We keep getting asked by municipalities and growers for a machine that sprays streets, yards and field tracks without a person walking in the mist. I want a battery-electric four-wheeled spraying robot, driven by radio remote from a safe distance. It has a payload of 100 kg, treats a strip at least 4 m wide, and sprays for at least 10 minutes per fill. One charge should give four hours of spraying. Please stay at 48 V, because our customers already have those chargers. We'd build about 20 a year.

It should do at least 5 km/h, and climb a 20% ramp on soft ground with a full tank and stay there with the power off. Between jobs it has to pass 3 m gates, turn round in a 5 m wide street, and move straight sideways away from a wall. Keep 180 mm clear under everything between the wheels. Drivers will hit things: reckon with 4 kN at one wheel hub from a kerb. If the spray gear catches a lamp post while driving forward at walking pace, it should survive. The machine lives outdoors in rain and spray. People will be near it, so it needs emergency stops on the machine and on the remote. Our yard hoist sets the weight: 850 kg empty at most.

I'd like to build it for about €30,000 in parts and labour. We're a normal small-series vehicle builder: sheet metal, machining, welding, painting, plastics and assembly in house or round the corner, with suppliers for castings, forgings, mouldings, electronics and catalogue drives. Tell me early if any of this fights the rest.

**Design reasoning**

**What the brief turns into**

I budget 650 kg empty, but a tally of the main groups comes to about 745 kg, so I work the loads at 745 + 100 = 845 kg, or 8.3 kN.

- Ramp: 8.3 kN × (0.20 slope + 0.10 soft ground) = 2.5 kN at the tyres.
- Wheel load: the full spray gear weighs 135 kg and sits about 1.3 m behind the middle. The rear axle carries 710/2 + 135 × 2.065/1.53 = 537 kg. For bumps and side slopes I let one rear wheel take all of it, 5.3 kN.
- Kerb: 4 kN, horizontal, at one hub.

**Getting round in a street**

1. **All four wheels steer, ±90°.** Skid steering is cheaper, but four gripping tyres resist a turn with about 0.8 × 8.3 kN × 0.765 m = 5.1 kN m, and my wheel drives give 4.0 kN m even at their peak. Front steering alone can't move sideways. With four steered wheels, 51° turns the machine on the spot and 90° drives it sideways.

2. **One-sided legs, with each tyre's middle under its steering axis.** A fork needs a second column and makes wheel changes slow. The single column bends with 5.3 kN × 0.224 m = 1.2 kN m. It is a closed box, 108 × 370 mm, of 4 mm S355. Beside its chain window the remaining wall sees about 24 MPa. Axes stand 1,260 mm across and 1,530 mm lengthwise. The leg's head clears the 700 mm tyre by 35 mm, which puts the frame at about 930 mm.

3. **A kingpin turned in one piece with its flange.** A kerb hit bends it at the lower bearing with 4 kN × 0.565 m = 2.3 kN m, or 184 MPa in 50 mm of heat-treated 42CrMo4. The kingpin itself has no weld. Two 30210 taper rollers, with their load lines spread wide, share the couple. Their housing is screwed to both corner plates.

**Drives that hold still and stay cheap**

4. **Steering: a 1.4 kW servo and a 100:1 worm.** It gives 4.5 × 100 × 0.59 = 265 N m rated and 400 N m peak. Twisting the worst-loaded tyre at standstill takes about 2/3 × 0.8 × 5.3 kN × 0.11 m = 310 N m, so that case uses the peak. The worm locks itself and needs no brake. A planetary reducer would cost more and need one. The reducer is centred on the kingpin, with its torque plate on polyurethane bushes, so it adds little side load to the bearings.

5. **Wheel: a 25:1 worm, then a 17 to 45 duplex chain.** A single worm of 66:1 would waste more power. This gives 6 × 25 × 0.8 × 45/17 × 0.97 = 308 N m. The ramp needs 2.5 kN × 0.35 m/4 = 219 N m per wheel, or 292 N m with one wheel in the air. The chain pulls 4.9 kN at the peak against 44.5 kN breaking load. It also lifts the motor well above the axle. The reducer's shelf slides 18 mm to take up wear.

**A frame without suspension**

6. **Rigid, with torsion boxes.** Rocking axles would add bearings and cost. At walking pace, soft tyres and some frame twist do the job. Side girders and beams are folded 4 mm channels. A 2 mm plate closes each cross beam into a box, which takes the twist when a wheel lifts.

**Spraying wide, travelling narrow**

7. **A boom in three sections.** Seven nozzles span 4.3 m. The wings fold back by hand. A sprung ball holds each wing and lets it swing back when an obstacle pushes its tip with an estimated 40 to 70 N. The 25 mm square S355 rails yield at about 350 N. A shear bolt would also save the boom, but needs a spare after each hit.

8. **Tank and boom on two clamped arms.** Each 40 × 60 × 3 tube bends with about 230 N m at the rear beam, or 27 MPa. Clamps leave it without a hole or weld there. A tank over the battery would balance better, but puts liquid above the electrics and raises the machine.

9. **Flow.** The nozzles pass 7.9 L/min at 3 bar, so 94 L last 12 minutes. The pump gives 10 L/min, and the rest stirs the tank.

**Power, stops and cables**

10. A 51.2 V, 120 Ah pack holds 6.1 kWh, and four hours at 1.2 kW take 4.8 kWh. Two buttons on the machine and the remote's stop contacts feed a two-channel safety relay. It opens the contactor, the drives' safe torque off, the spring brakes' supply and the spray circuit. Each wheel motor has one 20 mm flexing cable, with 800 mm in a level loop over the leg's head, so it rolls through both locks. The metal hood has openings under plastic panels for the radio.

**Making 20 a year**

- Frame, legs, lugs and skirts: laser-cut S235 and S355, folded where needed, welded and powder-coated. Castings would need patterns for 80 legs a year.
- Covers and tray: 2 mm 5052 aluminium, laser-cut and folded.
- Boom, arms and the tubes under the tray: sawn tube, so joints are square cuts or plain mitres.
- Kingpins, axles and pinion shafts: turned 42CrMo4, ground on their seats.
- Bearing housings: turned from hollow bar, with both cup seats ground in one holding.
- Wheel hubs: turned from C45 bar, with broached keyways. Steering adapters: laser-cut 6061 aluminium.
- White panels: vacuum-formed ASA. Eighty a year don't pay for an injection mould, and forming asks for draft, so the raised sides lean by 12°.
- Bought: motors, reducers, bearings, sprockets, chains, wheels, battery, controllers, tank, pump and nozzles.

**Assembly and service**

1. Weld the frame in a jig, with a dummy housing between each corner's plates.
2. Lower in the wired tray, then control box and battery.
3. Clamp on the cradle; add tank, wings and hoses.
4. Set each kingpin's bearings on the bench, raise the unit into the frame, and add the steering drive from above.
5. Build each leg, screw it to its kingpin with six M12, and mount the wheel.
6. Fit the covers, store the steering zeros, and test the stops.

A wheel comes off with five bolts. The cradle comes off with eight, once one hose and two leads are parted.

**Check against the brief**

- Payload 100 kg: met for strength, with 27 of 355 MPa in the arms. Of plain water, the 94 L tank holds only 94 kg. Either it grows by 6 L or you settle for 94 kg; I need your answer on that.
- Strip 4 m: met, 4.3 m between the outer nozzles.
- 10 minutes per fill: met, 12.
- Four hours at 48 V: to be tested; by the sum above they use 78% of the pack.
- Your customers' 48 V chargers: not shown to fit. The pack is LiFePO4, so their end voltage and charging curve must be compared with its data sheet before release.
- 5 km/h: met, 6.0.
- 20% ramp: met for torque, 219 of 308 N m; grip on soft ground to be tested. Holding with the power off: to be tested with the spring brakes.
- 3 m gate: met, 2.56 m folded.
- 5 m street: met, 4.2 m swept on the spot with the boom folded.
- Sideways travel: met, all four wheels steer to 90°.
- 180 mm clearance: not shown yet. There are 217 mm under the chain guards on unloaded tyres, so these may sink by 37 mm at most. Measure that with a full tank; if they sink further, the tyres need more pressure, or the wheel sprockets must be smaller and the guards shallower: the chain runs only 10 mm above the guards' floor.
- 4 kN kerb hit: to be tested on a whole corner; the kingpin sees 184 MPa.
- Lamp post: to be tested at the wings; missed at the boom's fixed middle section, which with its lock lugs stands out about 0.5 m past the tyres and doesn't give way. Before release, the wing hinges must move inward until no fixed part of the boom stands out past the tyres. Each wing then grows by about 0.5 m and overlaps the other when folded, so the wings have to be redrawn too. The model doesn't have these changes yet: it still shows the hinges in their outer position and the shorter wings.
- Rain and spray: to be tested.
- Emergency stops: two provided on the machine; the remote's comes with its transmitter; all to be tested.
- Radio remote: the receiver is in the model; the transmitter has still to be chosen and its range tested.
- 850 kg empty: to be weighed; the tally comes to 745 kg, which is over my own 650 kg budget.
- €30,000: not costed; it needs suppliers' prices and a count of labour hours before release. Worm reducers, no suspension, folded sheet and catalogue units serve it.

Trade-offs I accept:

- A wheel lifts beyond an estimated 65 mm of unevenness.
- The rear axle carries 64% of the weight.
- The wings don't give way in reverse.
- At 2.56 m the folded boom is just over the usual 2.55 m road width, until the wing hinges move inward.

design.py (build123d, millimetres) builds the pieces and their assembly, and ends with product, the parts list, where each made piece names the folder of its shop programs. Its other words: bodies: what moves as one, the first standing still; joins: how the copies of a body hold; joints: a tree, each at 0 in the pose drawn; stops: copies that meet at the end of a range; couples: gears, screws, belts and cables; followers: pushed along until they touch; rolls: how it runs on the floor; springs: their two ends; cables: drawn only; order: each copy with the way it comes from, and how far; show: about six seconds of the product at work; along: threaded on before the wire is fixed; carries: the load of its use; yearly: how many are made in a year; spec: the ratings, loads, sizes and flows of such a product; drives: what moves each axis; tools: tool points with their payload. Part 1 of 5:

FILE: design.py
"""Four-wheel-steer field carrier with a spray boom.

x runs across (+x is the robot's left), the front looks to -y, z is up. Sizes of a leg are measured
from its steering axis, positive toward the outside. Sizes of a corner are those of the rear left one.
"""

from copy import deepcopy
from math import acos, asin, atan2, cos, degrees, pi, radians, sin, sqrt, tan

from build123d import *


# ---- Stance
TRACK_X, BASE_Y = 630, 765  # steering axes from the middle
TYRE_R, TYRE_W, TYRE_LUGS = 350, 280, 16  # 27x11-12
TYRE_RIBS = ((179, 116, 4), (192, 124, 2.5))  # rings on the sidewall: radius, across, half thickness
AXLE_Z = TYRE_R
STEER_RANGE = 90
CORNERS = {"front left": (1, -1), "front right": (-1, -1), "rear left": (1, 1), "rear right": (-1, 1)}
SIDES = (1, -1)
CLEAR = {3: 3.4, 4: 4.5, 5: 5.5, 6: 6.6, 8: 9, 10: 11, 12: 13.5, 14: 15.5}  # clearance holes, ISO 273
PITCH = {3: 0.5, 4: 0.7, 5: 0.8, 6: 1, 8: 1.25, 10: 1.5, 12: 1.75, 14: 2, 16: 2, 20: 2.5}

# ---- Frame
FRAME_X, FRAME_Y, FRAME_LOW, FRAME_TOP = 740, 990, 930, 1090
SKIRT_T, CORNER_GAP, SKIRT_HOLE_D, SKIRT_HOLE_Y = 3, 40, 50, 635
SKIRT_H = FRAME_TOP - FRAME_LOW
SIDE_SKIRT_Y, END_SKIRT_X, WAIST_Y = 535, 315, 300  # where the skirts end toward the middle
TOP_T, BOTTOM_T = 5, 8  # corner plates
GIRDER_X, END_BEAM_Y = 535, 965  # outer faces of the webs
BEAM_LOW, BEAM_TOP = 936, FRAME_TOP - TOP_T
BEAM_H, BEAM_Z = BEAM_TOP - BEAM_LOW, (BEAM_TOP + BEAM_LOW) / 2
BEAM_T, BEAM_R, BEAM_FLANGE = 4, 5, 45
FLANGE_TIP_X = GIRDER_X - BEAM_FLANGE
FLANGE_HOLE = 29  # holes in a beam's lower flange, from the web
CROSS_BEAM_Y = BASE_Y + BEAM_T / 2
CLOSING_Y = CROSS_BEAM_Y - BEAM_FLANGE
TRUSS_H, TRUSS_POST, TRUSS_END, TRUSS_SLANT, TRUSS_BRACE = 94, 44, 235, 85, 60
CLOSING_T, CLOSING_LAP, CLOSING_SNIPE = 2, 2, BEAM_R + 2  # plate that boxes a cross beam: thickness, lap on each flange, cut corners
BEAM_HOLE_D = 40  # in a cross beam's web, well clear of the leads that pass
GUSSET = [(x, 730) for x in (FLANGE_TIP_X, END_SKIRT_X)]  # inner edge of a top plate, clear of the tray
GUSSET_WINDOW, GUSSET_WINDOW_AT = (125, 120), (408, 845)  # lightens a top plate between the beams
BOLT_PAD, BEAM_RIB_T = (90, BEAM_FLANGE - BEAM_T - BEAM_R, 10), 4  # stiffen a flange over a cradle clamp
DIAGONAL = Vector(FRAME_X - GIRDER_X, SIDE_SKIRT_Y - WAIST_Y)
DIAGONAL_GAP = 12
TRAY_TUBE, TRAY_TUBE_X, TRAY_TUBE_Y = (50, 25, 2), 524, 220
BEARER, BEARER_Y, BEARER_SCREW_X, BEARER_PILOT = (25, 25, 1.5), (470, 695), (-462, -290, 0, 290, 462), 3.8  # under the tray's ends
CRUSH_D, CRUSH_WALL, CRUSH_HOLE = 16, 2.5, 16.1  # welded into a tube where a bolt passes
LUG_W, LUG_H, LUG_T, LUG_HOLE_Z = 30, 36, 6, 24  # cover lugs
LUG_BEVEL, COVER_PLAY = (3, 6), 0.5  # a lug's lead-in: across, high; play at each lug of a cover that is lowered on
TIE_LUG, TIE_LUG_X, TIE_LUG_Y = (60, 100, 6), 523, 230
STOP_POST, STOP_POST_U = (70, 24, 8), 90  # steering stop: root, tip, thickness
STOP_BLOCK, STOP_BLOCK_ANGLE = (26, 30, 10), 108  # on the leg's head; each meets the post 10 degrees past full lock
WELD_NUT = {8: (14, 6.5), 10: (17, 8), 14: (22, 11)}  # DIN 929: across flats, height

# ---- Leg
HEAD_TOP, HEAD_LOW, HEAD_OUT, LEG_HALF = 845, 735, 90, 185
COLUMN_IN, COLUMN_OUT, FOOT_Z = -278, -170, 280  # leaves 26 between the tyre's lugs and the chain cover
LEG_SHIFT = 35  # a leg's middle lies this much nearer the robot's middle than its axle
LEG_T, LEG_R, HEAD_T, RIB_T = 4, 6, 8, 6
HEAD_UNDER = HEAD_TOP - HEAD_T
NOSE_RETURN = 60  # the nose wraps round to the cheeks, which the brake can't fold any longer
RIB_Y, RIB_H = 70, 80
CHAIN_SLOT, CHAIN_SLOT_Z = (24, 125), 442
AXLE_SLOT, PINION_HOLE_D, WALL_WINDOW, WALL_WINDOW_Z = 56, 104, (240, 250), 590
CHAIN_COVER_EDGE = 15
SHELF_HALF, SHELF_OUT, SHELF_H, SHELF_LIP = 92, 130, 80, 35
TAKE_UP = (-2, 16)  # the shelf slides so far up the leg: from a slack new chain to 2.8% of wear
EAR, EAR_Y, EAR_BOLT_Z = (48, 94, 5), 64, (-30, -70)  # slotted ears of the shelf; heights from its top
JACK_LUG, JACK_U, JACK_L = (32, 40, 10), 18, 60  # the screw that lifts the shelf
GUARD_W, GUARD_U, GUARD_LOW, GUARD_TOP, GUARD_FLAT, GUARD_PLAY = 92, COLUMN_IN + 57, 217, 510, 70, 0.3  # chain guard in the leg's foot
GUARD_SCREW_Z, DRAIN_D, CLINCH_HOLE = (300, 355), 8, 5.4

# ---- Steering: kingpin, bearings and housing
KINGPIN_D, SEAL_LAND_D, KINGPIN_DRIVE_D, KINGPIN_TIP_D = 50, 60, 35, 15
KINGPIN_FLANGE_D, KINGPIN_FLANGE_T, KINGPIN_PCD, KINGPIN_FILLET = 124, 15, 100, 8
DOWEL_D, DOWEL_L = 10, 20  # clocks the leg to the kingpin's key
TAPER_D, TAPER_T, TAPER_B, TAPER_C = 90, 21.75, 20, 17  # ISO 355 bearing 30210
CONE_PRESS, CONE_SLIDE, CUP_PRESS = 0.02, 0.02, 0.04  # m5 under the lower cone, g6 under the upper, P7 round the cups
LOWER_BEARING_Z, UPPER_BEARING_Z = 915, 1040
LOCKNUT_Z, LOCKNUT_D, LOCKNUT_H, LOCKNUT_PITCH = UPPER_BEARING_Z + TAPER_T, 70, 14, 1.5  # M50 x 1.5
KINGPIN_NECK_Z, KINGPIN_RELIEF = 1080, (47.7, 1058, 5)  # DIN 76 relief: diameter, from, width
SEAL_Z, SEAL_H = 903, 10  # lip seal 60 x 90 x 10
V_RING_BORE, V_RING_H, V_RING_PRESS, KINGPIN_HOLE = 33.5, 7, 1, 38  # V-ring 35 over the top plate's hole
HOUSING_LOW, HOUSING_TOP, HOUSING_BORE = 902, BEAM_TOP, 82
HOUSING_NOSE_D, HOUSING_WAIST_D, HOUSING_HEAD_D, HOUSING_RAMP = 108, 104, 122, (1040, 1060)
HOUSING_FLANGE_D, HOUSING_FLANGE_T, HOUSING_PCD, HOUSING_HEAD_PCD, HOUSING_TAP = 156, 10, 140, 106, 18  # eight M8 at each end
LOWER_SEAT_D, SEAT_PLAY = 124, 0.2  # bore in the bottom plate
PLATE_UNDER = BEAM_LOW - BOTTOM_T
ADAPTER_T, ADAPTER_W, ADAPTER_EDGE, ADAPTER_BORE, HEAD_RELIEF_D = 10, 180, 20, 60, 18
BUSH_D, BUSH_FLANGE_D, BUSH_LIFT, BUSH_SLEEVE = 20, 26, 3, (8.2, 12, 13.5)  # polyurethane bushes under the adapter; sleeve: bore, outside, length
BUSH_PRESS, BUSH_WASHER = 0.3, (8.4, 24, 2)  # a bush's oversize in its hole; ISO 7093 M8 on its sleeve holds the adapter down
ADAPTER_HOLES = [(x, y) for x in (-70, 70) for y in (-121, 152)]

# ---- Worm reducers and servo motors, to catalogue sizes
# offset: worm to output; half, foot, width: case; inlet: motor face; face, spigot, circle, shaft: motor flange
STEER = dict(offset=90, half=103, foot=135, width=130, inlet=130, bore=KINGPIN_DRIVE_D, quill=50, quill_l=140, key=(10, 8),
             face=110, spigot=95, circle=130, shaft=19, body=110, length=220, ratio=100)  # size 090
DRIVE = dict(offset=75, half=86, foot=119, width=112, inlet=112, bore=28, quill=45, quill_l=120, key=(8, 7),
             face=130, spigot=110, circle=145, shaft=22, body=128, length=335, ratio=25)  # size 075
WORM_D, WORM_JOURNAL, MOTOR_FLANGE_T, MOTOR_KEY = 36, 30, 12, 6
POWER_SOCKET, SIGNAL_SOCKET = (46, 30), (22, 16)  # M40 for 70 A, and M17: diameter, length
STEER_SOCKETS, DRIVE_SOCKETS = (120, 185), (48, 190)  # power and signal, from the motor's face
TERMINAL_BOX, TERMINAL_BOX_FROM = (35, 70, 90), 16  # on a drive motor: height, width, length
REDUCER_PCD, REDUCER_FEET = 130, (120, 90)
STEER_Z = FRAME_TOP + BUSH_LIFT + ADAPTER_T + STEER["width"] / 2
STEER_TOP = STEER_Z + STEER["width"] / 2
ENCODER_D, ENCODER_H, ENCODER_LIFT, TETHER_T = 58, 22, 6, 2
STEER_KEY_L = 90

# ---- Duplex chain drive 10B-2 (ISO 606) and axle
# The chain pulls 2.7 kN rated and 4.9 kN at the peak: 20 and 37 MPa on its pins, and 16 and 9 times under its breaking load of 44.5 kN.
CHAIN_PITCH, ROLLER_D, CHAIN_INNER, CHAIN_PLATE, CHAIN_H, ROW_PITCH, CHAIN_LINKS = 15.875, 10.16, 9.65, 3.4, 14.7, 16.59, 70
PINION_TEETH, WHEEL_TEETH, TOOTH_W, CHAIN_SPAN = 17, 45, 9, 301
TEETH_W = ROW_PITCH + TOOTH_W
PINION_Z, SPROCKET_U, REDUCER_U = AXLE_Z + CHAIN_SPAN, COLUMN_IN + 24, COLUMN_IN - 67
CHAIN_U = SPROCKET_U + TEETH_W / 2
PINION_BORE, PINION_KEY, PINION_HUB_D, PINION_L = 35, (10, 8), 60, 55
SPROCKET_HUB_D, SPROCKET_L, SPROCKET_WEB, SPROCKET_RIM_D, SPROCKET_HOLES = 76, 60, 8, 190, (134, 36)  # holes: circle, diameter
SHELF_Z = PINION_Z - DRIVE["foot"]
QUILL_IN, QUILL_OUT = REDUCER_U - DRIVE["quill_l"] / 2, REDUCER_U + DRIVE["quill_l"] / 2
SHAFT_COLLAR_D, END_WASHER_D, END_WASHER_T, END_TAP = 42, 44, 4, 24
SHAFT_KEYS = [(DRIVE["bore"], DRIVE["key"], REDUCER_U, 80), (PINION_BORE, PINION_KEY, SPROCKET_U + 26, 50)]  # seat, key, middle, length
AXLE_D, AXLE_COLLAR_D, AXLE_STUB_D, AXLE_KEY = 40, 50, 20, (12, 8)
UCF_SIDE, UCF_BOLTS, UCF_FLANGE, UCF_H, UCF_RING = 130, 102, 15, 36, (2, 51, 53)  # UCF208; ring: from, to, diameter
RING_SCREW_Z, RING_SCREW_L, AXLE_PLAY = 44, 8, 0.02  # set screws of an inner ring; the axle is h7
HUB_IN, HUB_FACE, HUB_OUT = COLUMN_OUT + UCF_RING[1], -10, 0
HUB_D, HUB_FLANGE_D, HUB_FLANGE_T, HUB_PILOT, WHEEL_PCD = 62, 145, 14, 70, 114.3  # rim fixing 5 x 114.3
HUB_WASHER_D, HUB_WASHER_T, AXLE_END = 56, 6, 33
AXLE_KEYS = [(SPROCKET_U + SPROCKET_L / 2, 70), (-50, 70)]  # middle, length; the first bears over the whole sprocket
SPACER_CUP = (58, 14, 49, 9)  # over the key's end: outside, its length, bore, its depth
RIM_SEAT_R, RIM_LIP_R, RIM_HALF, RIM_WELL_R, RIM_T, DISC_T = 153, 172, 112, 135, 2.5, 5  # rim 12 x 9
VALVE_AT, VALVE_D, VALVE_L, VALVE_LEAN = 64, 9, 34, 35  # tyre valve, on the outer side of the rim
CENTRE_DEPTH = 4  # centre holes of the long shafts
SLIP = 0.03  # a keyed seat's play, off the shaft

# ---- Covers
SHEET_T, SHEET_R = 2, 3
HOOD_X, HOOD_LIP = GIRDER_X, 10
HOOD_FRONT, HOOD_REAR, HOOD_TOP = -970, 275, 1435
HOOD_LINE = [(HOOD_REAR, FRAME_TOP), (HOOD_REAR, 1315), (130, HOOD_TOP), (-650, HOOD_TOP), (HOOD_FRONT, 1270), (HOOD_FRONT, FRAME_TOP)]
CHEEK_NOTCH = (-925, -640, 1256)  # room for the steering reducer
HOOD_FRONT_SCREW_X, HOOD_REAR_SCREW_X = 400, 508
COVER_X, COVER_TOP, COVER_SCREW_X = FRAME_X - 2, 1265, 620
POD_FRONT, POD_CORNER_R, POD_SCREW_Y = -988, 30, -935
POD_LINE = [(HOOD_X + HOOD_LIP + 2, POD_FRONT), (COVER_X, POD_FRONT), (COVER_X, -SIDE_SKIRT_Y), (HOOD_X + 3, -WAIST_Y - 6)]
POD_WINDOW, POD_WINDOW_AT, POD_NOTCH = (145, 77), (-843, 1167), (20, 48)  # notch: in the wall's rear end, under the lid
REAR_COVER_Y, REAR_WINDOW, REAR_WINDOW_AT = (610, 948), (250, 78), (790, 1184)
FOAM, FOAM_GAP = (6, 15), 4  # strips on the deck's lips, squeezed by a third
DECK_Y, DECK_LIP, DECK_LIP_X = (HOOD_REAR + FOAM_GAP, REAR_COVER_Y[0] - FOAM_GAP), 22, 495
DECK_SCREWS = [(560, 400), (660, 570)]
LINER, LINER_SCREW_X = (720, 122), 340
PANEL, PANEL_R, PANEL_H, PANEL_RIM, PANEL_T = (375, 275), 62, 28, 16, 2.5
PANEL_DRAFT, PANEL_EDGE_R, PANEL_GRIP = 12, 10, (110, 26, -68)  # grip: the shallow dent low on the face
PANEL_SCREWS = [(x, y * (PANEL[1] - PANEL_RIM) / 2) for x in (-100, 100) for y in (-1, 1)]
RADIO_WINDOW, PANEL_PILOT = (300, 200), 2.7
SIDE_PANEL_AT, TOP_PANEL_Y = (-85, 1260), -255
BEACON_Y, BEACON_D, BEACON_BASE, BEACON_H = -505, 112, 32, 105
BEACON_SKIRT, BEACON_RIBS = (2, 10), (58, 70, 82)  # on the lens: proud, high; heights of its rings
STOP_BOX, STOP_BUTTON_D = (76, 30, 68), 40  # side, base, height
STOP_AT = [(-630, -835), (680, 700)]
FITTING_SCREWS, WIRE_HOLE_D, GLAND_L = 54, 14, 6  # under beacon and stop boxes
STOP_GLAND = (22, 18)  # in a stop box's front, plugged: diameter, length
LAMP, LAMP_Z = (100, 45, 104), 848

# ---- Electrics
TRAY_X, TRAY_Y, TRAY_WALL = 478, 712, 110
TRAY_Z = BEAM_LOW + BEAM_T + TRAY_TUBE[1]
FLOOR_Z = TRAY_Z + SHEET_T
BATTERY, BATTERY_FOOT_T, BATTERY_BOLT_X, BATTERY_POLE = (520, 400, 230), 4, 200, (120, 150)
CONTROLLER, CONTROLLER_AT, CONTROLLER_SCREWS = (140, 200, 55), (385, 440), (110, 170)
PLUG_PITCH, PLUG_HEIGHT, STOP_SOCKET_Y, STUD_H = 48, 28, 92, 16
MOTOR_LEAD_D, GROMMET_AT, GROMMET_HOLE_D = 20, (CONTROLLER_AT[0], 140), 28  # a drive motor's cable, and where it leaves the tray
LEAD_X, LEAD_HOLE_D, LEAD_BORE = {"valve": -205, "pump": 65}, 12, 6  # in the tray's rear wall and the closing plate behind it
CLIP_T, CLIP_W, CLIP_TAB, CLIP_SPACER = 2, 15, 20, 15  # P-clip DIN 3016 for the motor's cable; tab: from the eye to the screw
# Its clips, from the steering axis: outward, toward the robot's middle, height of the seat, way of the tab
CLIPS = {"girder": (GIRDER_X - FLANGE_HOLE + CLIP_TAB - TRACK_X, 265, BEAM_LOW, 180), "plate": (-100, 105, PLATE_UNDER, -45),
         "spacer": (-120, 60, HEAD_TOP + CLIP_SPACER, 180), "head": (-235, 135, HEAD_TOP, 90)}
BOX, BOX_Y, BOX_WALL, BOX_FOOT, BOX_LID_H = (400, 300, 130), -490, 3, 5, 30
BOX_BOSSES, BOX_BOSS_H, BOX_TAP, LID_POSTS = (340, 240), 28, 12, (376, 276)  # M5 inserts from below and from above
MOUNTING_PLATE, MOUNTING_Z = (370, 270), FLOOR_Z + BOX_BOSS_H
ENTRIES = ["supply", "beacon", "lamp 1", "lamp 2", "valve", "pump", "stop 1", "stop 2", "reset", "contactor", "drives", "radio stop", "receiver", "CAN"]
ENTRY_PITCH, ENTRY_Z, ENTRY_WALL, GLAND_H = 25, 60, 8, 22  # one M12 gland for each lead
BOARD, BOARD_CORNER_R, BOARD_AT, STANDOFF_H = (190, 100, 1.6), 3, (-85, -40), 12
BOARD_HOLES = [(side * x, y) for side in SIDES for x, y in ((90, 45), (90, -45), (30, 30))]
BOARD_Z = MOUNTING_Z + STANDOFF_H
TERMINALS = ["supply", "beacon", "lamp 1", "lamp 2", "valve", "pump", "watchdog", "safe", "rail", "computer", "RS485"]
TERMINAL_PITCH, TERMINAL_Y = 15, 43.5
# Units screwed down from below: length, width, height; place; screw spacing
UNITS = {
    "Safety relay": ((45, 100, 75), (40, BOX_Y - 40), 28),
    "Computer": ((110, 130, 48), (125, BOX_Y - 40), 80),
    "Converter": ((90, 130, 42), (-255, -620), 64),
    "Receiver": ((90, 60, 30), (255, -640), 70),
    "Main fuse": ((130, 40, 28), (150, 330), 100),
    "Branch fuses": ((110, 30, 28), (20, 330), 90),
    "Contactor": ((80, 60, 62), (0, 430), 60),
    "Plus bar": ((170, 30, 22), (0, 540), 150),
    "Minus bar": ((170, 30, 22), (-130, 330), 150),
    "Pump converter": ((160, 90, 60), (95, 632), 130),
    "Brake chopper": ((160, 90, 70), (-95, 632), 130),
}
BAR_STUDS, BAR_PITCH, AERIAL_H = 7, 22, 340
STAND, STAND_AT, STAND_FOOT, STAND_WINDOW = (130, 130), (170, 455), 22, (80, 75)  # carry isolator and charging socket on the tray
STAND_H, STAND_SCREWS = FRAME_TOP - FOAM_GAP - FLOOR_Z, (156, 90)
DECK_WINDOW, DECK_GASKET_W = (96, 108), 10  # over each stand
SWITCH_Y, SWITCH_HOLE_D, SWITCH_FIXING, RESET_Y, BUTTON_HOLE_D = -20, 52, 70, 32, 22.3  # on a stand; IEC 60947-5-1 hole for a 22 mm button

# ---- Sprayer
BOOM_Y, BOOM_TOP, BOOM_H, BOOM_TUBE, BOOM_WALL = 1600, BEAM_LOW, 175, 25, 1.5
BOOM_X, BOOM_POST_X, WING_L, WING_POST, WING_TAPER, WING_STEP = 1190, 500, 1040, 515, 32, 4
WING_H, WING_TOP = BOOM_H - 2 * WING_STEP, BOOM_TOP - WING_STEP
WING_SLOPE = degrees(atan2(WING_TAPER, WING_L))
WING_POSTS = {"root": BOOM_TUBE / 2, "middle": WING_POST, "tip": WING_L - BOOM_TUBE / 2}
# The middle nozzles stand closer than the outer ones, so the very middle has a smaller tip: the dose varies by 6% across the boom.
CENTRE_NOZZLES, WING_NOZZLES, NOZZLE_DROP, BARB_REACH = (590, -590, 0), (185, 960), 28, 40
NOZZLE_SLEEVE_D, NOZZLE_SLEEVE_WALL, NOZZLE_HOLE = 10, 1.5, 10.1  # welded into a rail round each stud
BARB_D, BARB_L, HOSE_D, CLAMP_W = 13, 25, 17, 7
SLEEVE_D, SLEEVE_WALL, THRUST_T, HINGE_PLAY, HINGE_T, HINGE_BACK, PIVOT_HOLE = 20, 4, 2.5, 1, 5, 75, 12.1
# A sprung ball holds a wing spread or folded. It presses with 330 N, and the wing swings back at 40 to 70 N on its tip; the rails bear 350 N.
LOCK_REACH, LOCK_HOLE_D, LOCK_EDGE, BALL_D = 60, 11, 12, 14
BARREL_D, BARREL_WALL, BARREL_BORE, BARREL_L, BARREL_TAP, BARREL_HOLE = 20, 3, 14.2, 70, 22, 20.1
SPRING_D, SPRING_WIRE, SPRING_COILS, SPRING_FREE, SPRING_L, DETENT_SCREW = 13.5, 2.6, 12, 58, 47, 16
PLUG_CAP = 3  # a rail's end plug
PIVOT = (BOOM_TUBE / 2, (BOOM_TUBE + SLEEVE_D) / 2)  # from the wing's root
WING_FOLD = round(180 + degrees(asin(SLEEVE_D / (WING_L - PIVOT[0]))), 1)
# Tank and boom bend an arm with 230 N m at the end beam, where it is clamped, with no hole or weld: 27 MPa.
ARM_W, ARM_H, ARM_WALL, ARM_X, ARM_FROM = 40, 60, 3, 252, 712
ARM_CLAMP, ARM_CLAMP_BOLTS = (80, 30, 10), 56
LAMP_X = ARM_X - ARM_CLAMP_BOLTS / 2  # both end beams have the same holes
ARM_BOLTS = (CROSS_BEAM_Y - FLANGE_HOLE, END_BEAM_Y - FLANGE_HOLE)
TANK_Y, TANK_LOW, TANK_TOP, TANK_X, TANK_WAIST_X, TANK_WALL = (1045, 1520), 660, 1150, 275, 228, 5
TANK_BOLTS, TANK_LEAN, FILLER_D = (1110, 1400), 60, 150
SUMP_Y, SUMP_D, SUMP_H, JET_AT = 1320, 160, 24, (1405, 700)
PORT_D, PORT_PITCH, PORT_L, PORT_BOSS_D = 21, 1.814, 12, 40  # G1/2 (ISO 228) in sump and wall
PUMP_PLATE, PUMP_Y, PUMP_X, VALVE_X, HOSE_HOLE_D = (2 * ARM_X + 16, 110, 3), 835, 100, -210, 30
PUMP_Z, PORT_Z = BEAM_LOW + PUMP_PLATE[2], 42
SIDE_PLATE, SIDE_PLATE_AT, STRAINER_Z, REGULATOR_Z = (90, 190, 3), (1290, 835), 775, 838  # on the left arm, in reach from the side
# Length, width, height; screw spacing; bowl, gauge or coil; ports in the order of flow: place and way out
WET_UNITS = {
    "Strainer": ((60, 60, 50), 40, (56, 45), [((0, -30, 25), (0, -1, 0)), ((-30, 0, 25), (-1, 0, 0))]),
    "Pump": ((170, 96, 96), 130, None, [((30, 0, 0), (0, 0, -1)), ((-85, 0, PORT_Z), (-1, 0, 0)), ((-30, 0, 0), (0, 0, -1))]),  # the last is its outlet's tee
    "Regulator": ((50, 50, 50), 34, (48, 30), [((-25, 0, 25), (-1, 0, 0)), ((25, 0, 25), (1, 0, 0))]),
    "Spray valve": ((50, 50, 56), 34, (34, 44), [((25, 0, PORT_Z), (1, 0, 0)), ((0, 25, PORT_Z), (0, 1, 0))]),
}
COCK_PORT, JET_PORT = ((18, 0, -26), (1, 0, 0)), ((0, 15, 22), (0, 1, 0))


# ==== Sketches and places that many pieces share
def outline(points, radii=0, plane=Plane.XY):
    """A polygon on a plane; radii rounds its corners, all alike or one by one."""
    with BuildSketch() as shape:
        Polygon(*points, align=None)
        for point, r in zip(points, radii if isinstance(radii, list) else [radii] * len(points)):
            if r:
                fillet(shape.vertices().sort_by_distance((*point, 0))[0], r)
    return plane * shape.sketch


def inset(line, t):
    """The line that runs t to the left of an open polyline."""
    ways = [(Vector(b) - Vector(a)).normalized() for a, b in zip(line, line[1:])]
    left = [Vector(-w.Y, w.X) for w in ways]
    moved = [Vector(p) + (m + n) * (t / (1 + m.dot(n))) for p, m, n in zip(line, left[:1] + left, left + left[-1:])]
    return [(p.X, p.Y) for p in moved]


def folded(line, t, r, plane=Plane.XY):
    """The section of a folded sheet whose outside follows a line that turns left; r: the inside radii."""
    inner = r if isinstance(r, list) else [r] * (len(line) - 2)
    return outline(line + inset(line, t)[::-1], [0, *(v + t for v in inner), 0, 0, *inner[::-1], 0], plane)


def u_section(width, height, t, r, plane):
    """A folded U that stands on the plane's x axis."""
    return folded([(-width / 2, height), (-width / 2, 0), (width / 2, 0), (width / 2, height)], t, r, plane)


def stepped(start, steps, edge=1):
    """Radius and height along a turned outside: steps are (diameter, end), and each free edge is chamfered."""
    line, sizes = [], [0, *(d for d, _ in steps), 0]
    for k, (d, end) in enumerate(steps):
        r = d / 2
        line += [(r - edge, start), (r, start + edge)] if d - sizes[k] > 2 * edge else [(r, start)]
        line += [(r, end - edge), (r - edge, end)] if d - sizes[k + 2] > 2 * edge else [(r, end)]
        start = end
    return line


def bored(start, steps, edge=1):
    """The same along a bore, with a lead-in at each mouth."""
    line = [point for k, (d, end) in enumerate(steps) for point in ((d / 2, steps[k - 1][1] if k else start), (d / 2, end))]
    (r0, z0), (r1, z1) = line[0], line[-1]
    return [(r0 + edge, z0), (r0, z0 + edge), *line[1:-1], (r1, z1 - edge), (r1 + edge, z1)]


def half_section(outside, bore=None):
    """What is revolved about Z: between an outside and a bore, or the axis."""
    return outline(outside + (bore or [(0, outside[0][1]), (0, outside[-1][1])])[::-1], plane=Plane.XZ)


def circle_of(diameter, count, start=0):
    return [(diameter / 2 * cos(a), diameter / 2 * sin(a)) for a in (radians(start + 360 * k / count) for k in range(count))]


def grid_of(length, width):
    return [(x * length / 2, y * width / 2) for x in SIDES for y in SIDES]


def pair_of(spacing, x=0, y=0):
    return [(x + side * spacing / 2, y) for side in SIDES]


def clip_screw(name):
    """Where a cable clip's screw stands, from the steering axis."""
    u, y, _, way = CLIPS[name]
    return u + CLIP_TAB * cos(radians(way)), y + CLIP_TAB * sin(radians(way))


def keyseat(diameter, key, middle, length):
    """The floor of a DIN 6885 keyseat on the +x side of a shaft along Z."""
    with BuildSketch() as seat:
        SlotOverall(length, key[0], rotation=90)
    return Plane.YZ.offset(keyseat_floor(diameter, key)) * Pos(0, middle) * seat.sketch


def keyseat_floor(diameter, key):
    return diameter / 2 - (key[1] - 3)


def keyway_top(diameter, key):
    """How far a hub's DIN 6885 keyway reaches from the axis."""
    return diameter / 2 + 3.3


def keyed_bore(diameter, key, angle=0):
    with BuildSketch() as bore:
        Circle(diameter / 2)
        Rectangle(keyway_top(diameter, key), key[0], rotation=angle, align=(Align.MIN, Align.CENTER))
    return bore.sketch


def at(x, y, z, way=(0, 0, 1)):
    """A place whose z points the given way: a screw's head lies on that side."""
    return Plane((x, y, z), z_dir=way).location


UP, DOWN, STANDING = (0, 0, 1), (0, 0, -1), (Align.CENTER, Align.CENTER, Align.MIN)
HANGING = (Align.CENTER, Align.CENTER, Align.MAX)


# ==== Frame
def truss_windows():
    """Two trapezoids and two triangles between a post and two braces."""
    up, near, far = TRUSS_H / 2, TRUSS_POST / 2, TRUSS_END - TRUSS_BRACE
    with BuildSketch() as windows:
        add(outline([(near, -up), (far - TRUSS_SLANT, -up), (far, up), (near, up)], 4))
        add(outline([(TRUSS_END - TRUSS_SLANT, -up), (TRUSS_END, -up), (TRUSS_END, up)], 4))
        mirror(about=Plane.YZ)
    return windows.sketch


GIRDER_TAPS = pair_of(2 * (BASE_Y - clip_screw("girder")[1]), y=FLANGE_HOLE)


def make_side_girder():
    """A channel along X: the web's outer face lies on z = 0, and y is up."""
    with BuildPart() as girder:
        extrude(u_section(BEAM_H, BEAM_FLANGE, BEAM_T, BEAM_R, Plane.YZ), END_BEAM_Y, both=True)
        extrude(truss_windows(), BEAM_T, mode=Mode.SUBTRACT)
        with BuildSketch(Plane.XZ.offset(BEAM_H / 2)):
            with Locations(*GIRDER_TAPS):
                Circle(6 / 2)  # M6
        extrude(amount=-BEAM_T, mode=Mode.SUBTRACT)
    return girder.part


def beam():
    """A channel between the girders, whose web runs on into them; its lower flange has holes for the cradle's clamps."""
    with BuildPart() as channel:
        extrude(u_section(BEAM_H, BEAM_FLANGE, BEAM_T, BEAM_R, Plane.YZ), FLANGE_TIP_X, both=True)
        Box(2 * (GIRDER_X - BEAM_T), BEAM_H - 2 * (BEAM_T + BEAM_R + 2), BEAM_T, align=STANDING)
        with BuildSketch(Plane.XZ.offset(BEAM_H / 2)):
            with Locations(*pair_of(2 * ARM_X, y=FLANGE_HOLE)):
                with Locations(*pair_of(ARM_CLAMP_BOLTS)):
                    Circle(CLEAR[10] / 2)
        extrude(amount=-BEAM_T, mode=Mode.SUBTRACT)
    return channel.part


def make_end_beam():
    with BuildPart() as end:
        add(beam())
        extrude(truss_windows(), BEAM_T, mode=Mode.SUBTRACT)
        with Locations(*pair_of(2 * LINER_SCREW_X)):
            Hole(4 / 2)  # M4
    return end.part


def make_cross_beam():
    with BuildPart() as cross:
        add(beam())
        with Locations(*[(x, 0) for x in LEAD_X.values()]):
            Hole(BEAM_HOLE_D / 2)
    return cross.part


def make_closing_plate():
    """Makes a cross beam a box from girder to girder, which takes the frame's twist when a wheel lifts. It lies on the flanges' tips on z = 0."""
    with BuildPart() as plate:
        with BuildSketch() as blank:
            Rectangle(2 * (GIRDER_X - BEAM_T), BEAM_H - 2 * BEAM_T)
            chamfer(blank.vertices(), CLOSING_SNIPE)
            Rectangle(2 * FLANGE_TIP_X, BEAM_H - 2 * (BEAM_T - CLOSING_LAP))
        extrude(amount=CLOSING_T)
        with Locations(*[(x, 0) for x in LEAD_X.values()]):
            Hole(LEAD_HOLE_D / 2)
    return plate.part


def make_bolt_pad():
    """About the middle between its bolts; +y points to the beam's web."""
    length, width, t = BOLT_PAD
    with BuildPart() as pad:
        with BuildSketch():
            with Locations((0, FLANGE_HOLE - BEAM_FLANGE + width / 2)):
                RectangleRounded(length, width, 3)
        extrude(amount=t)
        with Locations(*pair_of(ARM_CLAMP_BOLTS)):
            Hole(10 / 2)  # M10
    return pad.part


def make_beam_rib():
    """Stands on a bolt pad, against the web on x = 0 and under the upper flange."""
    width, height = BEAM_FLANGE - BEAM_T - 3, BEAM_H - 2 * BEAM_T - BOLT_PAD[2]
    with BuildPart() as rib:
        extrude(outline([(0, 0), (width, 0), (width, height), (0, height)], [0, 0, 0, BEAM_R + 2]), BEAM_RIB_T / 2, both=True)
    return rib.part


HOUSING_SCREWS, HOUSING_HEAD_SCREWS = circle_of(HOUSING_PCD, 8, 22.5), circle_of(HOUSING_HEAD_PCD, 8, 22.5)


def make_top_plate():
    """The top of a corner box, about its steering axis."""
    x, y, shift = FRAME_X - SKIRT_T, FRAME_Y - SKIRT_T, SKIRT_T * DIAGONAL.length / DIAGONAL.X
    edge = [(END_SKIRT_X, y), (FRAME_X - CORNER_GAP, y), (x, FRAME_Y - CORNER_GAP), (x, SIDE_SKIRT_Y + shift - SKIRT_T * DIAGONAL.Y / DIAGONAL.X),
            (GIRDER_X, WAIST_Y + shift), (FLANGE_TIP_X, WAIST_Y + shift), *GUSSET]
    with BuildPart() as plate:
        extrude(outline([(px - TRACK_X, py - BASE_Y) for px, py in edge]), TOP_T / 2, both=True)
        Hole(KINGPIN_HOLE / 2)
        with Locations(*ADAPTER_HOLES, *HOUSING_HEAD_SCREWS):
            Hole(CLEAR[8] / 2)
        with BuildSketch():
            with Locations((GUSSET_WINDOW_AT[0] - TRACK_X, GUSSET_WINDOW_AT[1] - BASE_Y)):
                RectangleRounded(*GUSSET_WINDOW, 25)
        extrude(amount=TOP_T, both=True, mode=Mode.SUBTRACT)
        with Locations(*[(px - TRACK_X, py - BASE_Y) for px, py in DECK_SCREWS]):
            Hole(5 / 2)  # M5
    return plate.part


def make_bottom_plate():
    inner, outer = FLANGE_TIP_X - TRACK_X, FRAME_X - SKIRT_T - TRACK_X
    with BuildPart() as plate:
        extrude(outline([(inner, -140), (outer, -80), (outer, 80), (inner, 140)]), BOTTOM_T / 2, both=True)
        Hole(LOWER_SEAT_D / 2)
        with Locations(*HOUSING_SCREWS):
            Hole(8 / 2)  # M8
        with Locations(clip_screw("plate")):
            Hole(6 / 2)  # M6
    return plate.part


def skirt(length, hole=None):
    with BuildPart() as plate:
        with BuildSketch():
            RectangleRounded(length, SKIRT_H, 2)
            if hole is not None:
                with Locations((hole, 0)):
                    Circle(SKIRT_HOLE_D / 2, mode=Mode.SUBTRACT)
        extrude(amount=SKIRT_T / 2, both=True)
    return plate.part


SIDE_SKIRT_MID, END_SKIRT_MID = (SIDE_SKIRT_Y + FRAME_Y - CORNER_GAP) / 2, (END_SKIRT_X + FRAME_X - CORNER_GAP) / 2


def make_side_skirt():
    return skirt(2 * (SIDE_SKIRT_MID - SIDE_SKIRT_Y), SKIRT_HOLE_Y - SIDE_SKIRT_MID)


def make_end_skirt():
    return skirt(2 * (END_SKIRT_MID - END_SKIRT_X))


def make_diagonal_skirt():
    return skirt(round(DIAGONAL.length) - 2 * DIAGONAL_GAP)


def box_tube(w, h, wall, start, end, holes=()):
    """Hollow section along X with corners of two walls' radius; holes: (x, diameter), upright through both walls."""
    with BuildPart() as tube:
        with BuildSketch(Plane.YZ.offset(start)):
            RectangleRounded(w, h, 2 * wall)
            RectangleRounded(w - 2 * wall, h - 2 * wall, wall, mode=Mode.SUBTRACT)
        extrude(amount=end - start)
        for x, d in holes:
            with Locations((x, 0)):
                Hole(d / 2)
    return tube.part


def make_tray_tube():
    return box_tube(*TRAY_TUBE, -TRAY_TUBE_X, TRAY_TUBE_X, [(side * BATTERY_BOLT_X, CRUSH_HOLE) for side in SIDES])


def make_tray_bearer():
    with BuildPart() as bearer:
        add(box_tube(*BEARER, -TRAY_TUBE_X, TRAY_TUBE_X))
        with Locations(*[(x, 0, BEARER[1] / 2) for x in BEARER_SCREW_X]):
            Hole(BEARER_PILOT / 2, 2 * BEARER[2])
    return bearer.part


def make_tray_sleeve():
    return make_washer(CRUSH_D - 2 * CRUSH_WALL, CRUSH_D, TRAY_TUBE[1])


def make_cover_lug():
    """Stands on y = 0; the cover slides down its bevel and lies against z = 0."""
    across, high = LUG_BEVEL
    with BuildPart() as lug:
        extrude(outline([(-LUG_W / 2, 0), (LUG_W / 2, 0), (LUG_W / 2, LUG_H), (-LUG_W / 2, LUG_H)], [0, 0, 8, 8]), -LUG_T)
        extrude(outline([(LUG_H - high, 0), (LUG_H, -across), (LUG_H, 0)], plane=Plane.YZ), LUG_W, both=True, mode=Mode.SUBTRACT)
        with Locations((0, LUG_HOLE_Z)):
            Hole(6 / 2)  # M6
    return lug.part


def make_tie_lug():
    w, h, t = TIE_LUG
    with BuildPart() as lug:
        extrude(outline([(-w / 2, -h), (w / 2, -h), (w / 2, 0), (-w / 2, 0)], [12, 12, 0, 0]), t / 2, both=True)
        with Locations((0, w / 2 - h)):
            Hole(22 / 2)
    return lug.part


STOP_POST_L = PLATE_UNDER - HEAD_TOP - 4


def make_stop_post():
    root, tip, t = STOP_POST
    with BuildPart() as post:
        extrude(outline([(-root / 2, 0), (-tip / 2, -STOP_POST_L), (tip / 2, -STOP_POST_L), (root / 2, 0)], [0, 3, 3, 0]), t / 2, both=True)
    return post.part


def make_stop_block():
    with BuildPart() as block:
        with BuildSketch():
            RectangleRounded(*STOP_BLOCK[:2], 3)
        extrude(amount=STOP_BLOCK[2])
    return block.part


# ==== Steering
KINGPIN_STEPS = [(KINGPIN_D - SLIP, HEAD_TOP), (KINGPIN_FLANGE_D, HEAD_TOP + KINGPIN_FLANGE_T), (SEAL_LAND_D, LOWER_BEARING_Z),
                 (KINGPIN_D + CONE_PRESS, LOWER_BEARING_Z + TAPER_T), (KINGPIN_D - CONE_SLIDE, KINGPIN_NECK_Z),
                 (KINGPIN_DRIVE_D - SLIP, STEER_Z + STEER["quill_l"] / 2), (KINGPIN_TIP_D - SLIP, STEER_TOP + ENCODER_LIFT + ENCODER_H - 4)]
LEG_SCREWS, DOWEL_AT = circle_of(KINGPIN_PCD, 6, 30), (KINGPIN_PCD / 2, 0)
KINGPIN_LINE = [(r, z - HEAD_UNDER) for r, z in stepped(HEAD_UNDER, KINGPIN_STEPS)]


def centre_holes(line):
    """The 60 degree cones in both ends of a shaft."""
    with BuildPart() as cones:
        with Locations(at(0, 0, line[0][1]), at(0, 0, line[-1][1], DOWN)):
            Cone(CENTRE_DEPTH * tan(radians(30)), 0, CENTRE_DEPTH, align=STANDING)
    return cones.part


def relief(d, start, width):
    """What a thread's relief takes out of a shaft."""
    return half_section([(d, start), (d, start + width)], [(d / 2, start), (d / 2, start + width)])


def make_kingpin():
    """One piece with its flange: the pilot below centres the leg, and the dowel lies in line with the keyseat."""
    with BuildPart() as pin:
        revolve(half_section(KINGPIN_LINE), Axis.Z)
        fillet(pin.edges().filter_by(GeomType.CIRCLE).filter_by(lambda e: abs(e.radius - SEAL_LAND_D / 2) < 0.01).sort_by(Axis.Z)[0], KINGPIN_FILLET)
        revolve(Pos(0, 0, -HEAD_UNDER) * relief(*KINGPIN_RELIEF), Axis.Z, mode=Mode.SUBTRACT)
        add(centre_holes(KINGPIN_LINE), mode=Mode.SUBTRACT)
        extrude(keyseat(KINGPIN_DRIVE_D, STEER["key"], STEER_Z - HEAD_UNDER, STEER_KEY_L), 10, mode=Mode.SUBTRACT)
        with Locations(*LEG_SCREWS):
            Hole(12 / 2)  # M12
        with Locations(DOWEL_AT):
            Hole(DOWEL_D / 2)
    return pin.part


def make_dowel():
    with BuildPart() as dowel:
        revolve(half_section(stepped(0, [(DOWEL_D, DOWEL_L)])), Axis.Z)
    return dowel.part


HOUSING_FOOT = stepped(HOUSING_LOW, [(HOUSING_NOSE_D, PLATE_UNDER - HOUSING_FLANGE_T), (HOUSING_FLANGE_D, PLATE_UNDER), (LOWER_SEAT_D - SEAT_PLAY, BEAM_LOW + 2)])
HOUSING_WAIST = [(HOUSING_WAIST_D / 2, BEAM_LOW + 2), (HOUSING_WAIST_D / 2, HOUSING_RAMP[0]), (HOUSING_HEAD_D / 2, HOUSING_RAMP[1])]
HOUSING_LINE = [(r, z - PLATE_UNDER) for r, z in HOUSING_FOOT + HOUSING_WAIST + stepped(HOUSING_RAMP[1], [(HOUSING_HEAD_D, HOUSING_TOP)])[2:]]
CUP_SEAT = TAPER_D - CUP_PRESS
HOUSING_INSIDE = [(r, z - PLATE_UNDER) for r, z in bored(HOUSING_LOW, [
    (CUP_SEAT, LOWER_BEARING_Z + TAPER_T), (HOUSING_BORE, UPPER_BEARING_Z), (CUP_SEAT, HOUSING_TOP)])]


def make_bearing_housing():
    """Its flange is screwed under the bottom plate on z = 0, and its head under the top plate."""
    with BuildPart() as housing:
        revolve(half_section(HOUSING_LINE, HOUSING_INSIDE), Axis.Z)
        with Locations(*HOUSING_SCREWS):
            Hole(CLEAR[8] / 2)
        with Locations(*[(x, y, HOUSING_TOP - PLATE_UNDER) for x, y in HOUSING_HEAD_SCREWS]):
            CounterBoreHole((8 - PITCH[8]) / 2, 8 / 2, HOUSING_TAP, HOUSING_TAP + 3)  # M8
    return housing.part


SUNK_D, SUNK_H = 22.4, 6.2  # head of ISO 10642 M10


def make_steering_adapter():
    """The reducer's torque plate. It lies on polyurethane bushes, so the reducer follows the kingpin and takes no side load."""
    (_, front), (_, back) = ADAPTER_HOLES[:2]
    with BuildPart() as adapter:
        with BuildSketch():
            with Locations((0, (front + back) / 2)):
                RectangleRounded(ADAPTER_W, back - front + 2 * ADAPTER_EDGE, ADAPTER_EDGE)
        extrude(amount=ADAPTER_T)
        Hole(ADAPTER_BORE / 2)
        with Locations(*ADAPTER_HOLES):
            Hole(BUSH_D / 2)
        with Locations(*HOUSING_HEAD_SCREWS):
            Hole(HEAD_RELIEF_D / 2)
        with Locations(*[at(x, y, 0, DOWN) for x, y in circle_of(REDUCER_PCD, 4, 45)]):
            CounterSinkHole(CLEAR[10] / 2, SUNK_D / 2, counter_sink_angle=90)
    return adapter.part


def make_adapter_bush():
    top = BUSH_LIFT + ADAPTER_T
    with BuildPart() as bush:
        revolve(half_section(plain_steps(0, [(BUSH_FLANGE_D, BUSH_LIFT), (BUSH_D + BUSH_PRESS, top)]), plain_steps(0, [(BUSH_SLEEVE[1], top)])), Axis.Z)
    return bush.part


def make_v_ring():
    """At its free size: it is stretched onto the kingpin, and its lip is bent up to run on z = 0."""
    r, lip = V_RING_BORE / 2, -V_RING_PRESS
    with BuildPart() as ring:
        revolve(outline([(r, 2), (r + 4.5, lip), (r + 6, lip), (r + 2.5, 2.5), (r + 4.5, 3), (r + 4.5, V_RING_H), (r, V_RING_H)], plane=Plane.XZ), Axis.Z)
    return ring.part


def make_bearing_cone():
    """Inner ring with its rollers; its back face stands on z = 0."""
    r = KINGPIN_D / 2
    with BuildPart() as cone:
        revolve(outline([(r + 1.5, 0), (r + 7, 0), (r + 7, 2), (r + 17.4, TAPER_T - TAPER_C), (r + 13.4, TAPER_B), (r + 1.5, TAPER_B), (r, TAPER_B - 1.5), (r, 1.5)], plane=Plane.XZ), Axis.Z)
    return cone.part


def make_bearing_cup():
    r, low = KINGPIN_D / 2, TAPER_T - TAPER_C
    with BuildPart() as cup:
        revolve(outline([(r + 17.45, low), (TAPER_D / 2, low), (TAPER_D / 2, TAPER_T - 1.5), (TAPER_D / 2 - 1.5, TAPER_T), (r + 13.45, TAPER_T), (r + 13.45, TAPER_B)], plane=Plane.XZ), Axis.Z)
    return cup.part


def make_kingpin_seal():
    lip, rim = SEAL_LAND_D / 2, TAPER_D / 2
    with BuildPart() as seal:
        revolve(outline([(lip + 1, 0), (rim, 0), (rim, SEAL_H), (rim - 2.5, SEAL_H), (rim - 2.5, 2.5), (lip + 3, 2.5), (lip + 3, 8), (lip, 8), (lip, 6)], plane=Plane.XZ), Axis.Z)
    return seal.part


def make_kingpin_locknut():
    with BuildPart() as nut:
        revolve(half_section([(31, 0), (LOCKNUT_D / 2, 3), (LOCKNUT_D / 2, LOCKNUT_H)], [(KINGPIN_D / 2, 0), (KINGPIN_D / 2, LOCKNUT_H)]), Axis.Z)
        with PolarLocations(LOCKNUT_D / 2, 4):
            Box(5, 6, LOCKNUT_H, align=STANDING, mode=Mode.SUBTRACT)
    return nut.part


def make_key(diameter, key, middle, length):
    """A DIN 6885 A key, where it lies in its shaft."""
    with BuildPart() as bar:
        extrude(keyseat(diameter, key, middle, length), key[1])
    return bar.part


ENCODER_SCREW = circle_of(REDUCER_PCD, 4, 45)[0]


def make_encoder_case():
    """Stands over z = 0 on its tether arm; the lead leaves toward -x."""
    with BuildPart() as case:
        with BuildSketch():
            with Locations((ENCODER_SCREW[0] * 0.8, ENCODER_SCREW[1] * 0.8)):
                SlotCenterToCenter(REDUCER_PCD * 0.2, 22, rotation=45)
        extrude(amount=TETHER_T)
        with Locations((0, 0, ENCODER_LIFT)):
            Cylinder(ENCODER_D / 2, ENCODER_H, align=STANDING)
        with Locations((ENCODER_SCREW[0] * 0.45, ENCODER_SCREW[1] * 0.45, 0)):
            Box(6, 20, ENCODER_LIFT + 6, rotation=(0, 0, 45), align=STANDING)
        with Locations(at(3 - ENCODER_D / 2, 0, ENCODER_LIFT + ENCODER_H / 2, (-1, 0, 0))):
            Cylinder(5, 11, align=STANDING)
        Cylinder(12.05, ENCODER_LIFT + ENCODER_H - 2, align=STANDING, mode=Mode.SUBTRACT)
        with Locations(ENCODER_SCREW):
            Hole(CLEAR[10] / 2)
    return case.part


def make_encoder_hub():
    with BuildPart() as hub:
        with Locations((0, 0, ENCODER_LIFT)):
            Cylinder(12, ENCODER_H - 2.2, align=STANDING)
        Hole(KINGPIN_TIP_D / 2)
    return hub.part


# ==== Reducers and motors: the output turns about Z, the worm lies along X below it, the motor faces -x
def worm_plane(size, x):
    return Plane((x, -size["offset"], 0), x_dir=(0, 1, 0), z_dir=(1, 0, 0))


def plain_steps(start, steps):
    return [point for k, (d, end) in enumerate(steps) for point in ((d / 2, steps[k - 1][1] if k else start), (d / 2, end))]

def make_reducer_case(size):
    half, foot, width, play = size["half"], size["foot"], size["width"], 0.05
    with BuildPart() as case:
        extrude(outline([(-half, -foot), (half, -foot), (half, half), (-half, half)], 22), width / 2 - 16, both=True)
        Cylinder(half - 14, width)
        with Locations((0, 11 - foot)):
            Box(2 * half - 28, 22, width)
        with Locations((0, half - 6)):
            Box(2 * half - 60, 12, width)
        with Locations(*[(side * (half - 6), (half - foot) / 2) for side in SIDES]):
            Box(12, half + foot - 130, width)
        with BuildSketch(worm_plane(size, half - 24)):
            Circle(38)
        extrude(amount=size["inlet"] - half + 24)
        with BuildSketch(worm_plane(size, size["inlet"])):
            RectangleRounded(size["face"], size["face"], 10)
        extrude(amount=-MOTOR_FLANGE_T)
        with Locations(worm_plane(size, size["inlet"])):
            Cylinder(size["spigot"] / 2, 7, align=HANGING, mode=Mode.SUBTRACT)
            with Locations(*circle_of(size["circle"], 4, 45)):
                Hole(8 / 2, MOTOR_FLANGE_T)
        add(worm_wheel_blank(size, play), mode=Mode.SUBTRACT)
        add(worm_blank(size, play), mode=Mode.SUBTRACT)
        for mouth, way in reducer_taps(size):
            with Locations(at(*mouth, way)):
                Cylinder(10 / 2, REDUCER_TAP, align=HANGING, mode=Mode.SUBTRACT)
    return case.part


REDUCER_TAP = 18


def reducer_taps(size):
    """M10 holes: in both faces of the steering reducer, in the foot of the drive reducer."""
    if size is STEER:
        return [((x, y, side * size["width"] / 2), (0, 0, side)) for side in SIDES for x, y in circle_of(REDUCER_PCD, 4, 45)]
    return [((x, -size["foot"], z), (0, -1, 0)) for x, z in grid_of(*REDUCER_FEET)]


def worm_blank(size, play=0):
    """With play, its room in the case."""
    # The worm's thread is drawn plain
    line = plain_steps(12 - size["half"] - play, [(WORM_JOURNAL + 2 * play, -40 - play), (WORM_D + 2 * play, 40 + play), (WORM_JOURNAL + 2 * play, size["inlet"] - 7)])
    with BuildPart() as worm:
        revolve(worm_plane(size, 0) * half_section(line), Axis((0, -size["offset"], 0), (1, 0, 0)))
    return worm.part


def worm_wheel_blank(size, play=0):
    """The worm wheel on its hollow shaft; with play, its room in the case."""
    # Its teeth are drawn plain
    with BuildPart() as wheel:
        Cylinder(size["quill"] / 2 + play, size["quill_l"])
        Cylinder(size["offset"] - WORM_D / 2 - 0.5 + play, 32 + 2 * play)
    return wheel.part


MOTOR_SHAFT_L = 48


def make_reducer_worm(size):
    with BuildPart() as worm:
        add(worm_blank(size))
        extrude(worm_plane(size, size["inlet"]) * keyed_bore(size["shaft"], (MOTOR_KEY, MOTOR_KEY)), -MOTOR_SHAFT_L - 2, mode=Mode.SUBTRACT)
    return worm.part


def make_reducer_wheel(size, key_angle):
    with BuildPart() as wheel:
        add(worm_wheel_blank(size))
        extrude(keyed_bore(size["bore"], size["key"], key_angle), size["quill_l"], both=True, mode=Mode.SUBTRACT)
    return wheel.part


def rotor_line(size, play=0):
    """The motor's face is z = 0, and its shaft points to -z."""
    return plain_steps(-MOTOR_SHAFT_L, [(size["shaft"] + 2 * play, 30 - play), (size["body"] / 2 + 2 * play, size["length"] * 0.55 + play), (size["shaft"] + 2 * play, size["length"] - 15 + play)])


def motor_sockets(size):
    """Power and signal: the foot of each, its way out, diameter and length. A drive motor's power socket stands on its terminal box."""
    r = size["body"] / 2
    if size is STEER:
        return [((r, 0, along), (1, 0, 0), *socket) for along, socket in zip(STEER_SOCKETS, (POWER_SOCKET, SIGNAL_SOCKET))]
    return [((r + TERMINAL_BOX[0], 0, DRIVE_SOCKETS[0]), (1, 0, 0), *POWER_SOCKET), ((-r, 0, DRIVE_SOCKETS[1]), (-1, 0, 0), *SIGNAL_SOCKET)]


def make_motor_case(size):
    """Flange, stator housing, and the cap over brake and encoder."""
    r, length = size["body"] / 2, size["length"]
    with BuildPart() as case:
        with BuildSketch():
            RectangleRounded(size["face"], size["face"], 10)
        extrude(amount=MOTOR_FLANGE_T)
        Cylinder(size["spigot"] / 2 - 0.02, 4, align=HANGING)
        revolve(half_section([(r, MOTOR_FLANGE_T), (r, length * 0.68), (r - 2, length * 0.68), (r - 2, length * 0.69), (r, length * 0.69), (r, length - 6), (r - 6, length)]), Axis.Z)
        if size is DRIVE:
            height, width, long = TERMINAL_BOX
            with BuildSketch(Plane.YZ.offset(r + height)):
                with Locations((0, TERMINAL_BOX_FROM + long / 2)):
                    RectangleRounded(width, long, 8)
            extrude(amount=-height - r / 4)
        for foot, way, d, reach in motor_sockets(size):
            with Locations(at(*foot, way) * Pos(0, 0, reach)):
                Cylinder(d / 2, reach + 8, align=HANGING)
        with Locations(*circle_of(size["circle"], 4, 45)):
            Hole(CLEAR[8] / 2, MOTOR_FLANGE_T)
        revolve(half_section(rotor_line(size, 0.05)), Axis.Z, mode=Mode.SUBTRACT)
    return case.part


def make_motor_rotor(size):
    with BuildPart() as rotor:
        revolve(half_section(rotor_line(size)), Axis.Z)
        extrude(keyseat(size["shaft"], (MOTOR_KEY, MOTOR_KEY), -MOTOR_SHAFT_L / 2 - 4, MOTOR_SHAFT_L - 14), MOTOR_KEY - 0.3)
    return rotor.part


# ==== Leg: pieces stand about the steering axis, with +x outward
def axle_cutouts():
    """In a column wall, about the axle: the slot through which the axle is raised, and the bearing's bolt holes."""
    with BuildSketch() as cut:
        Circle(AXLE_SLOT / 2)
        Rectangle(AXLE_SLOT, AXLE_Z - FOOT_Z, align=(Align.CENTER, Align.MAX))
        with Locations(*grid_of(UCF_BOLTS, UCF_BOLTS)):
            Circle(CLEAR[14] / 2)
    return cut.sketch


EAR_BOLTS = [(side * EAR_Y, SHELF_Z + z) for side in SIDES for z in EAR_BOLT_Z]
TAKE_UP_MID, TAKE_UP_L = sum(TAKE_UP) / 2, TAKE_UP[1] - TAKE_UP[0]


def make_leg_channel_a():
    """The inner wall with both L-shaped cheeks, front left and rear right; its origin lies on the wall's outer face, at the axle."""
    reach, column, foot, top, low = HEAD_OUT - NOSE_RETURN - COLUMN_IN, COLUMN_OUT - COLUMN_IN, FOOT_Z - AXLE_Z, HEAD_UNDER - AXLE_Z, HEAD_LOW - AXLE_Z
    with BuildPart() as channel:
        extrude(u_section(2 * LEG_HALF, reach, LEG_T, LEG_R, Plane((0, LEG_SHIFT, foot), x_dir=(0, -1, 0), z_dir=(0, 0, 1))), top - foot)
        extrude(outline([(column, foot), (reach, foot), (reach, low), (column, low)], [0, 0, 0, 12], Plane.XZ), 2 * LEG_HALF, both=True, mode=Mode.SUBTRACT)
        with BuildSketch(Plane.XZ):
            with Locations((column / 2, CHAIN_SLOT_Z - AXLE_Z)):
                SlotOverall(*CHAIN_SLOT[::-1], rotation=90)
            with Locations(*[(GUARD_U - COLUMN_IN, z - AXLE_Z) for z in GUARD_SCREW_Z]):
                Circle(CLEAR[5] / 2)
        extrude(amount=2 * LEG_HALF, both=True, mode=Mode.SUBTRACT)
        with BuildSketch(Plane.YZ):
            add(axle_cutouts())
            with Locations((0, CHAIN_SPAN + TAKE_UP_MID)):
                SlotCenterToCenter(TAKE_UP_L, PINION_HOLE_D, rotation=90)
            with Locations(*[(y, z - AXLE_Z) for y, z in EAR_BOLTS]):
                Circle(CLEAR[10] / 2)
        extrude(amount=LEG_T, mode=Mode.SUBTRACT)
    return channel.part


def make_leg_channel_b():
    with BuildPart() as channel:
        add(make_leg_channel_a())
        mirror(about=Plane.XZ, mode=Mode.REPLACE)
    return channel.part


LEG_INSIDE = LEG_HALF - LEG_T


def make_leg_wall():
    """Closes the column on the tyre's side; its origin is the axle."""
    with BuildPart() as wall:
        with BuildSketch():
            with Locations((LEG_SHIFT, FOOT_Z - AXLE_Z)):
                Rectangle(2 * LEG_INSIDE, HEAD_UNDER - FOOT_Z, align=(Align.CENTER, Align.MIN))
            add(axle_cutouts(), mode=Mode.SUBTRACT)
            with Locations((LEG_SHIFT, WALL_WINDOW_Z - AXLE_Z)):
                RectangleRounded(*WALL_WINDOW, 60, mode=Mode.SUBTRACT)
                with Locations(*grid_of(*WALL_WINDOW)):
                    Circle(4 / 2, mode=Mode.SUBTRACT)  # M4
        extrude(amount=LEG_T / 2, both=True)
    return wall.part


def make_chain_cover():
    with BuildPart() as cover:
        with BuildSketch():
            RectangleRounded(*(size + 2 * CHAIN_COVER_EDGE for size in WALL_WINDOW), CHAIN_COVER_EDGE)
        extrude(amount=SHEET_T)
        with Locations(*grid_of(*WALL_WINDOW)):
            Hole(CLEAR[4] / 2)
    return cover.part


GUARD_SIDES = [LEG_SHIFT + side * (LEG_INSIDE - GUARD_PLAY) for side in (-1, 1)]
GUARD_LINE = [(x, z - AXLE_Z) for x, z in ((GUARD_SIDES[0], GUARD_TOP), (GUARD_SIDES[0], FOOT_Z), (-GUARD_FLAT, GUARD_LOW), (GUARD_FLAT, GUARD_LOW), (GUARD_SIDES[1], FOOT_Z), (GUARD_SIDES[1], GUARD_TOP))]


def make_guard_strip():
    """About the axle: it runs under the sprocket and up behind the slots of both cheeks."""
    with BuildPart() as strip:
        extrude(folded(GUARD_LINE, SHEET_T, SHEET_R, Plane.YZ), GUARD_W / 2, both=True)
        Hole(DRAIN_D / 2)
        with BuildSketch(Plane.XZ):
            with Locations(*[(0, z - AXLE_Z) for z in GUARD_SCREW_Z]):
                Circle(CLINCH_HOLE / 2)
        extrude(amount=2 * LEG_HALF, both=True, mode=Mode.SUBTRACT)
    return strip.part


def make_guard_side():
    with BuildPart() as side:
        extrude(outline(inset(GUARD_LINE, SHEET_T)[1:-1], [0, SHEET_R, SHEET_R, 0]), SHEET_T / 2, both=True)
    return side.part


def make_leg_head():
    corners = [(COLUMN_IN, -LEG_HALF), (HEAD_OUT, -LEG_HALF), (HEAD_OUT, LEG_HALF), (COLUMN_IN, LEG_HALF)]
    with BuildPart() as head:
        extrude(outline([(x, y + LEG_SHIFT) for x, y in corners], LEG_R + LEG_T), HEAD_T / 2, both=True)
        Hole(KINGPIN_D / 2)
        with Locations(*LEG_SCREWS):
            Hole(CLEAR[12] / 2)
        with Locations(DOWEL_AT):
            Hole(DOWEL_D / 2)
        with Locations(clip_screw("spacer"), clip_screw("head")):
            Hole(6 / 2)  # M6
    return head.part


def make_leg_nose():
    with BuildPart() as nose:
        extrude(u_section(2 * LEG_HALF, NOSE_RETURN, LEG_T, LEG_R, Plane.XZ), (HEAD_UNDER - HEAD_LOW) / 2, both=True)
    return nose.part


def make_leg_rib():
    with BuildPart() as rib:
        extrude(outline([(COLUMN_OUT, 0), (COLUMN_OUT, -RIB_H), (HEAD_OUT - LEG_T, -RIB_H / 2), (HEAD_OUT - LEG_T, 0)]), RIB_T / 2, both=True)
    return rib.part


SHELF_HOLES = [(REDUCER_U - COLUMN_IN + x, y) for y, x in grid_of(*REDUCER_FEET)]


def make_reducer_shelf():
    """Its top is z = 0, and it reaches from the leg toward -x."""
    with BuildPart() as shelf:
        extrude(u_section(2 * SHELF_HALF, SHELF_H, LEG_T, LEG_R, Plane((0, 0, 0), x_dir=(0, 1, 0), z_dir=(-1, 0, 0))), SHELF_OUT)
        extrude(outline([(-SHELF_OUT, -SHELF_LIP), (-SHELF_OUT, -SHELF_H), (-SHELF_LIP, -SHELF_H)], plane=Plane.XZ), SHELF_HALF, both=True, mode=Mode.SUBTRACT)
        with Locations(*SHELF_HOLES):
            Hole(CLEAR[10] / 2)
    return shelf.part
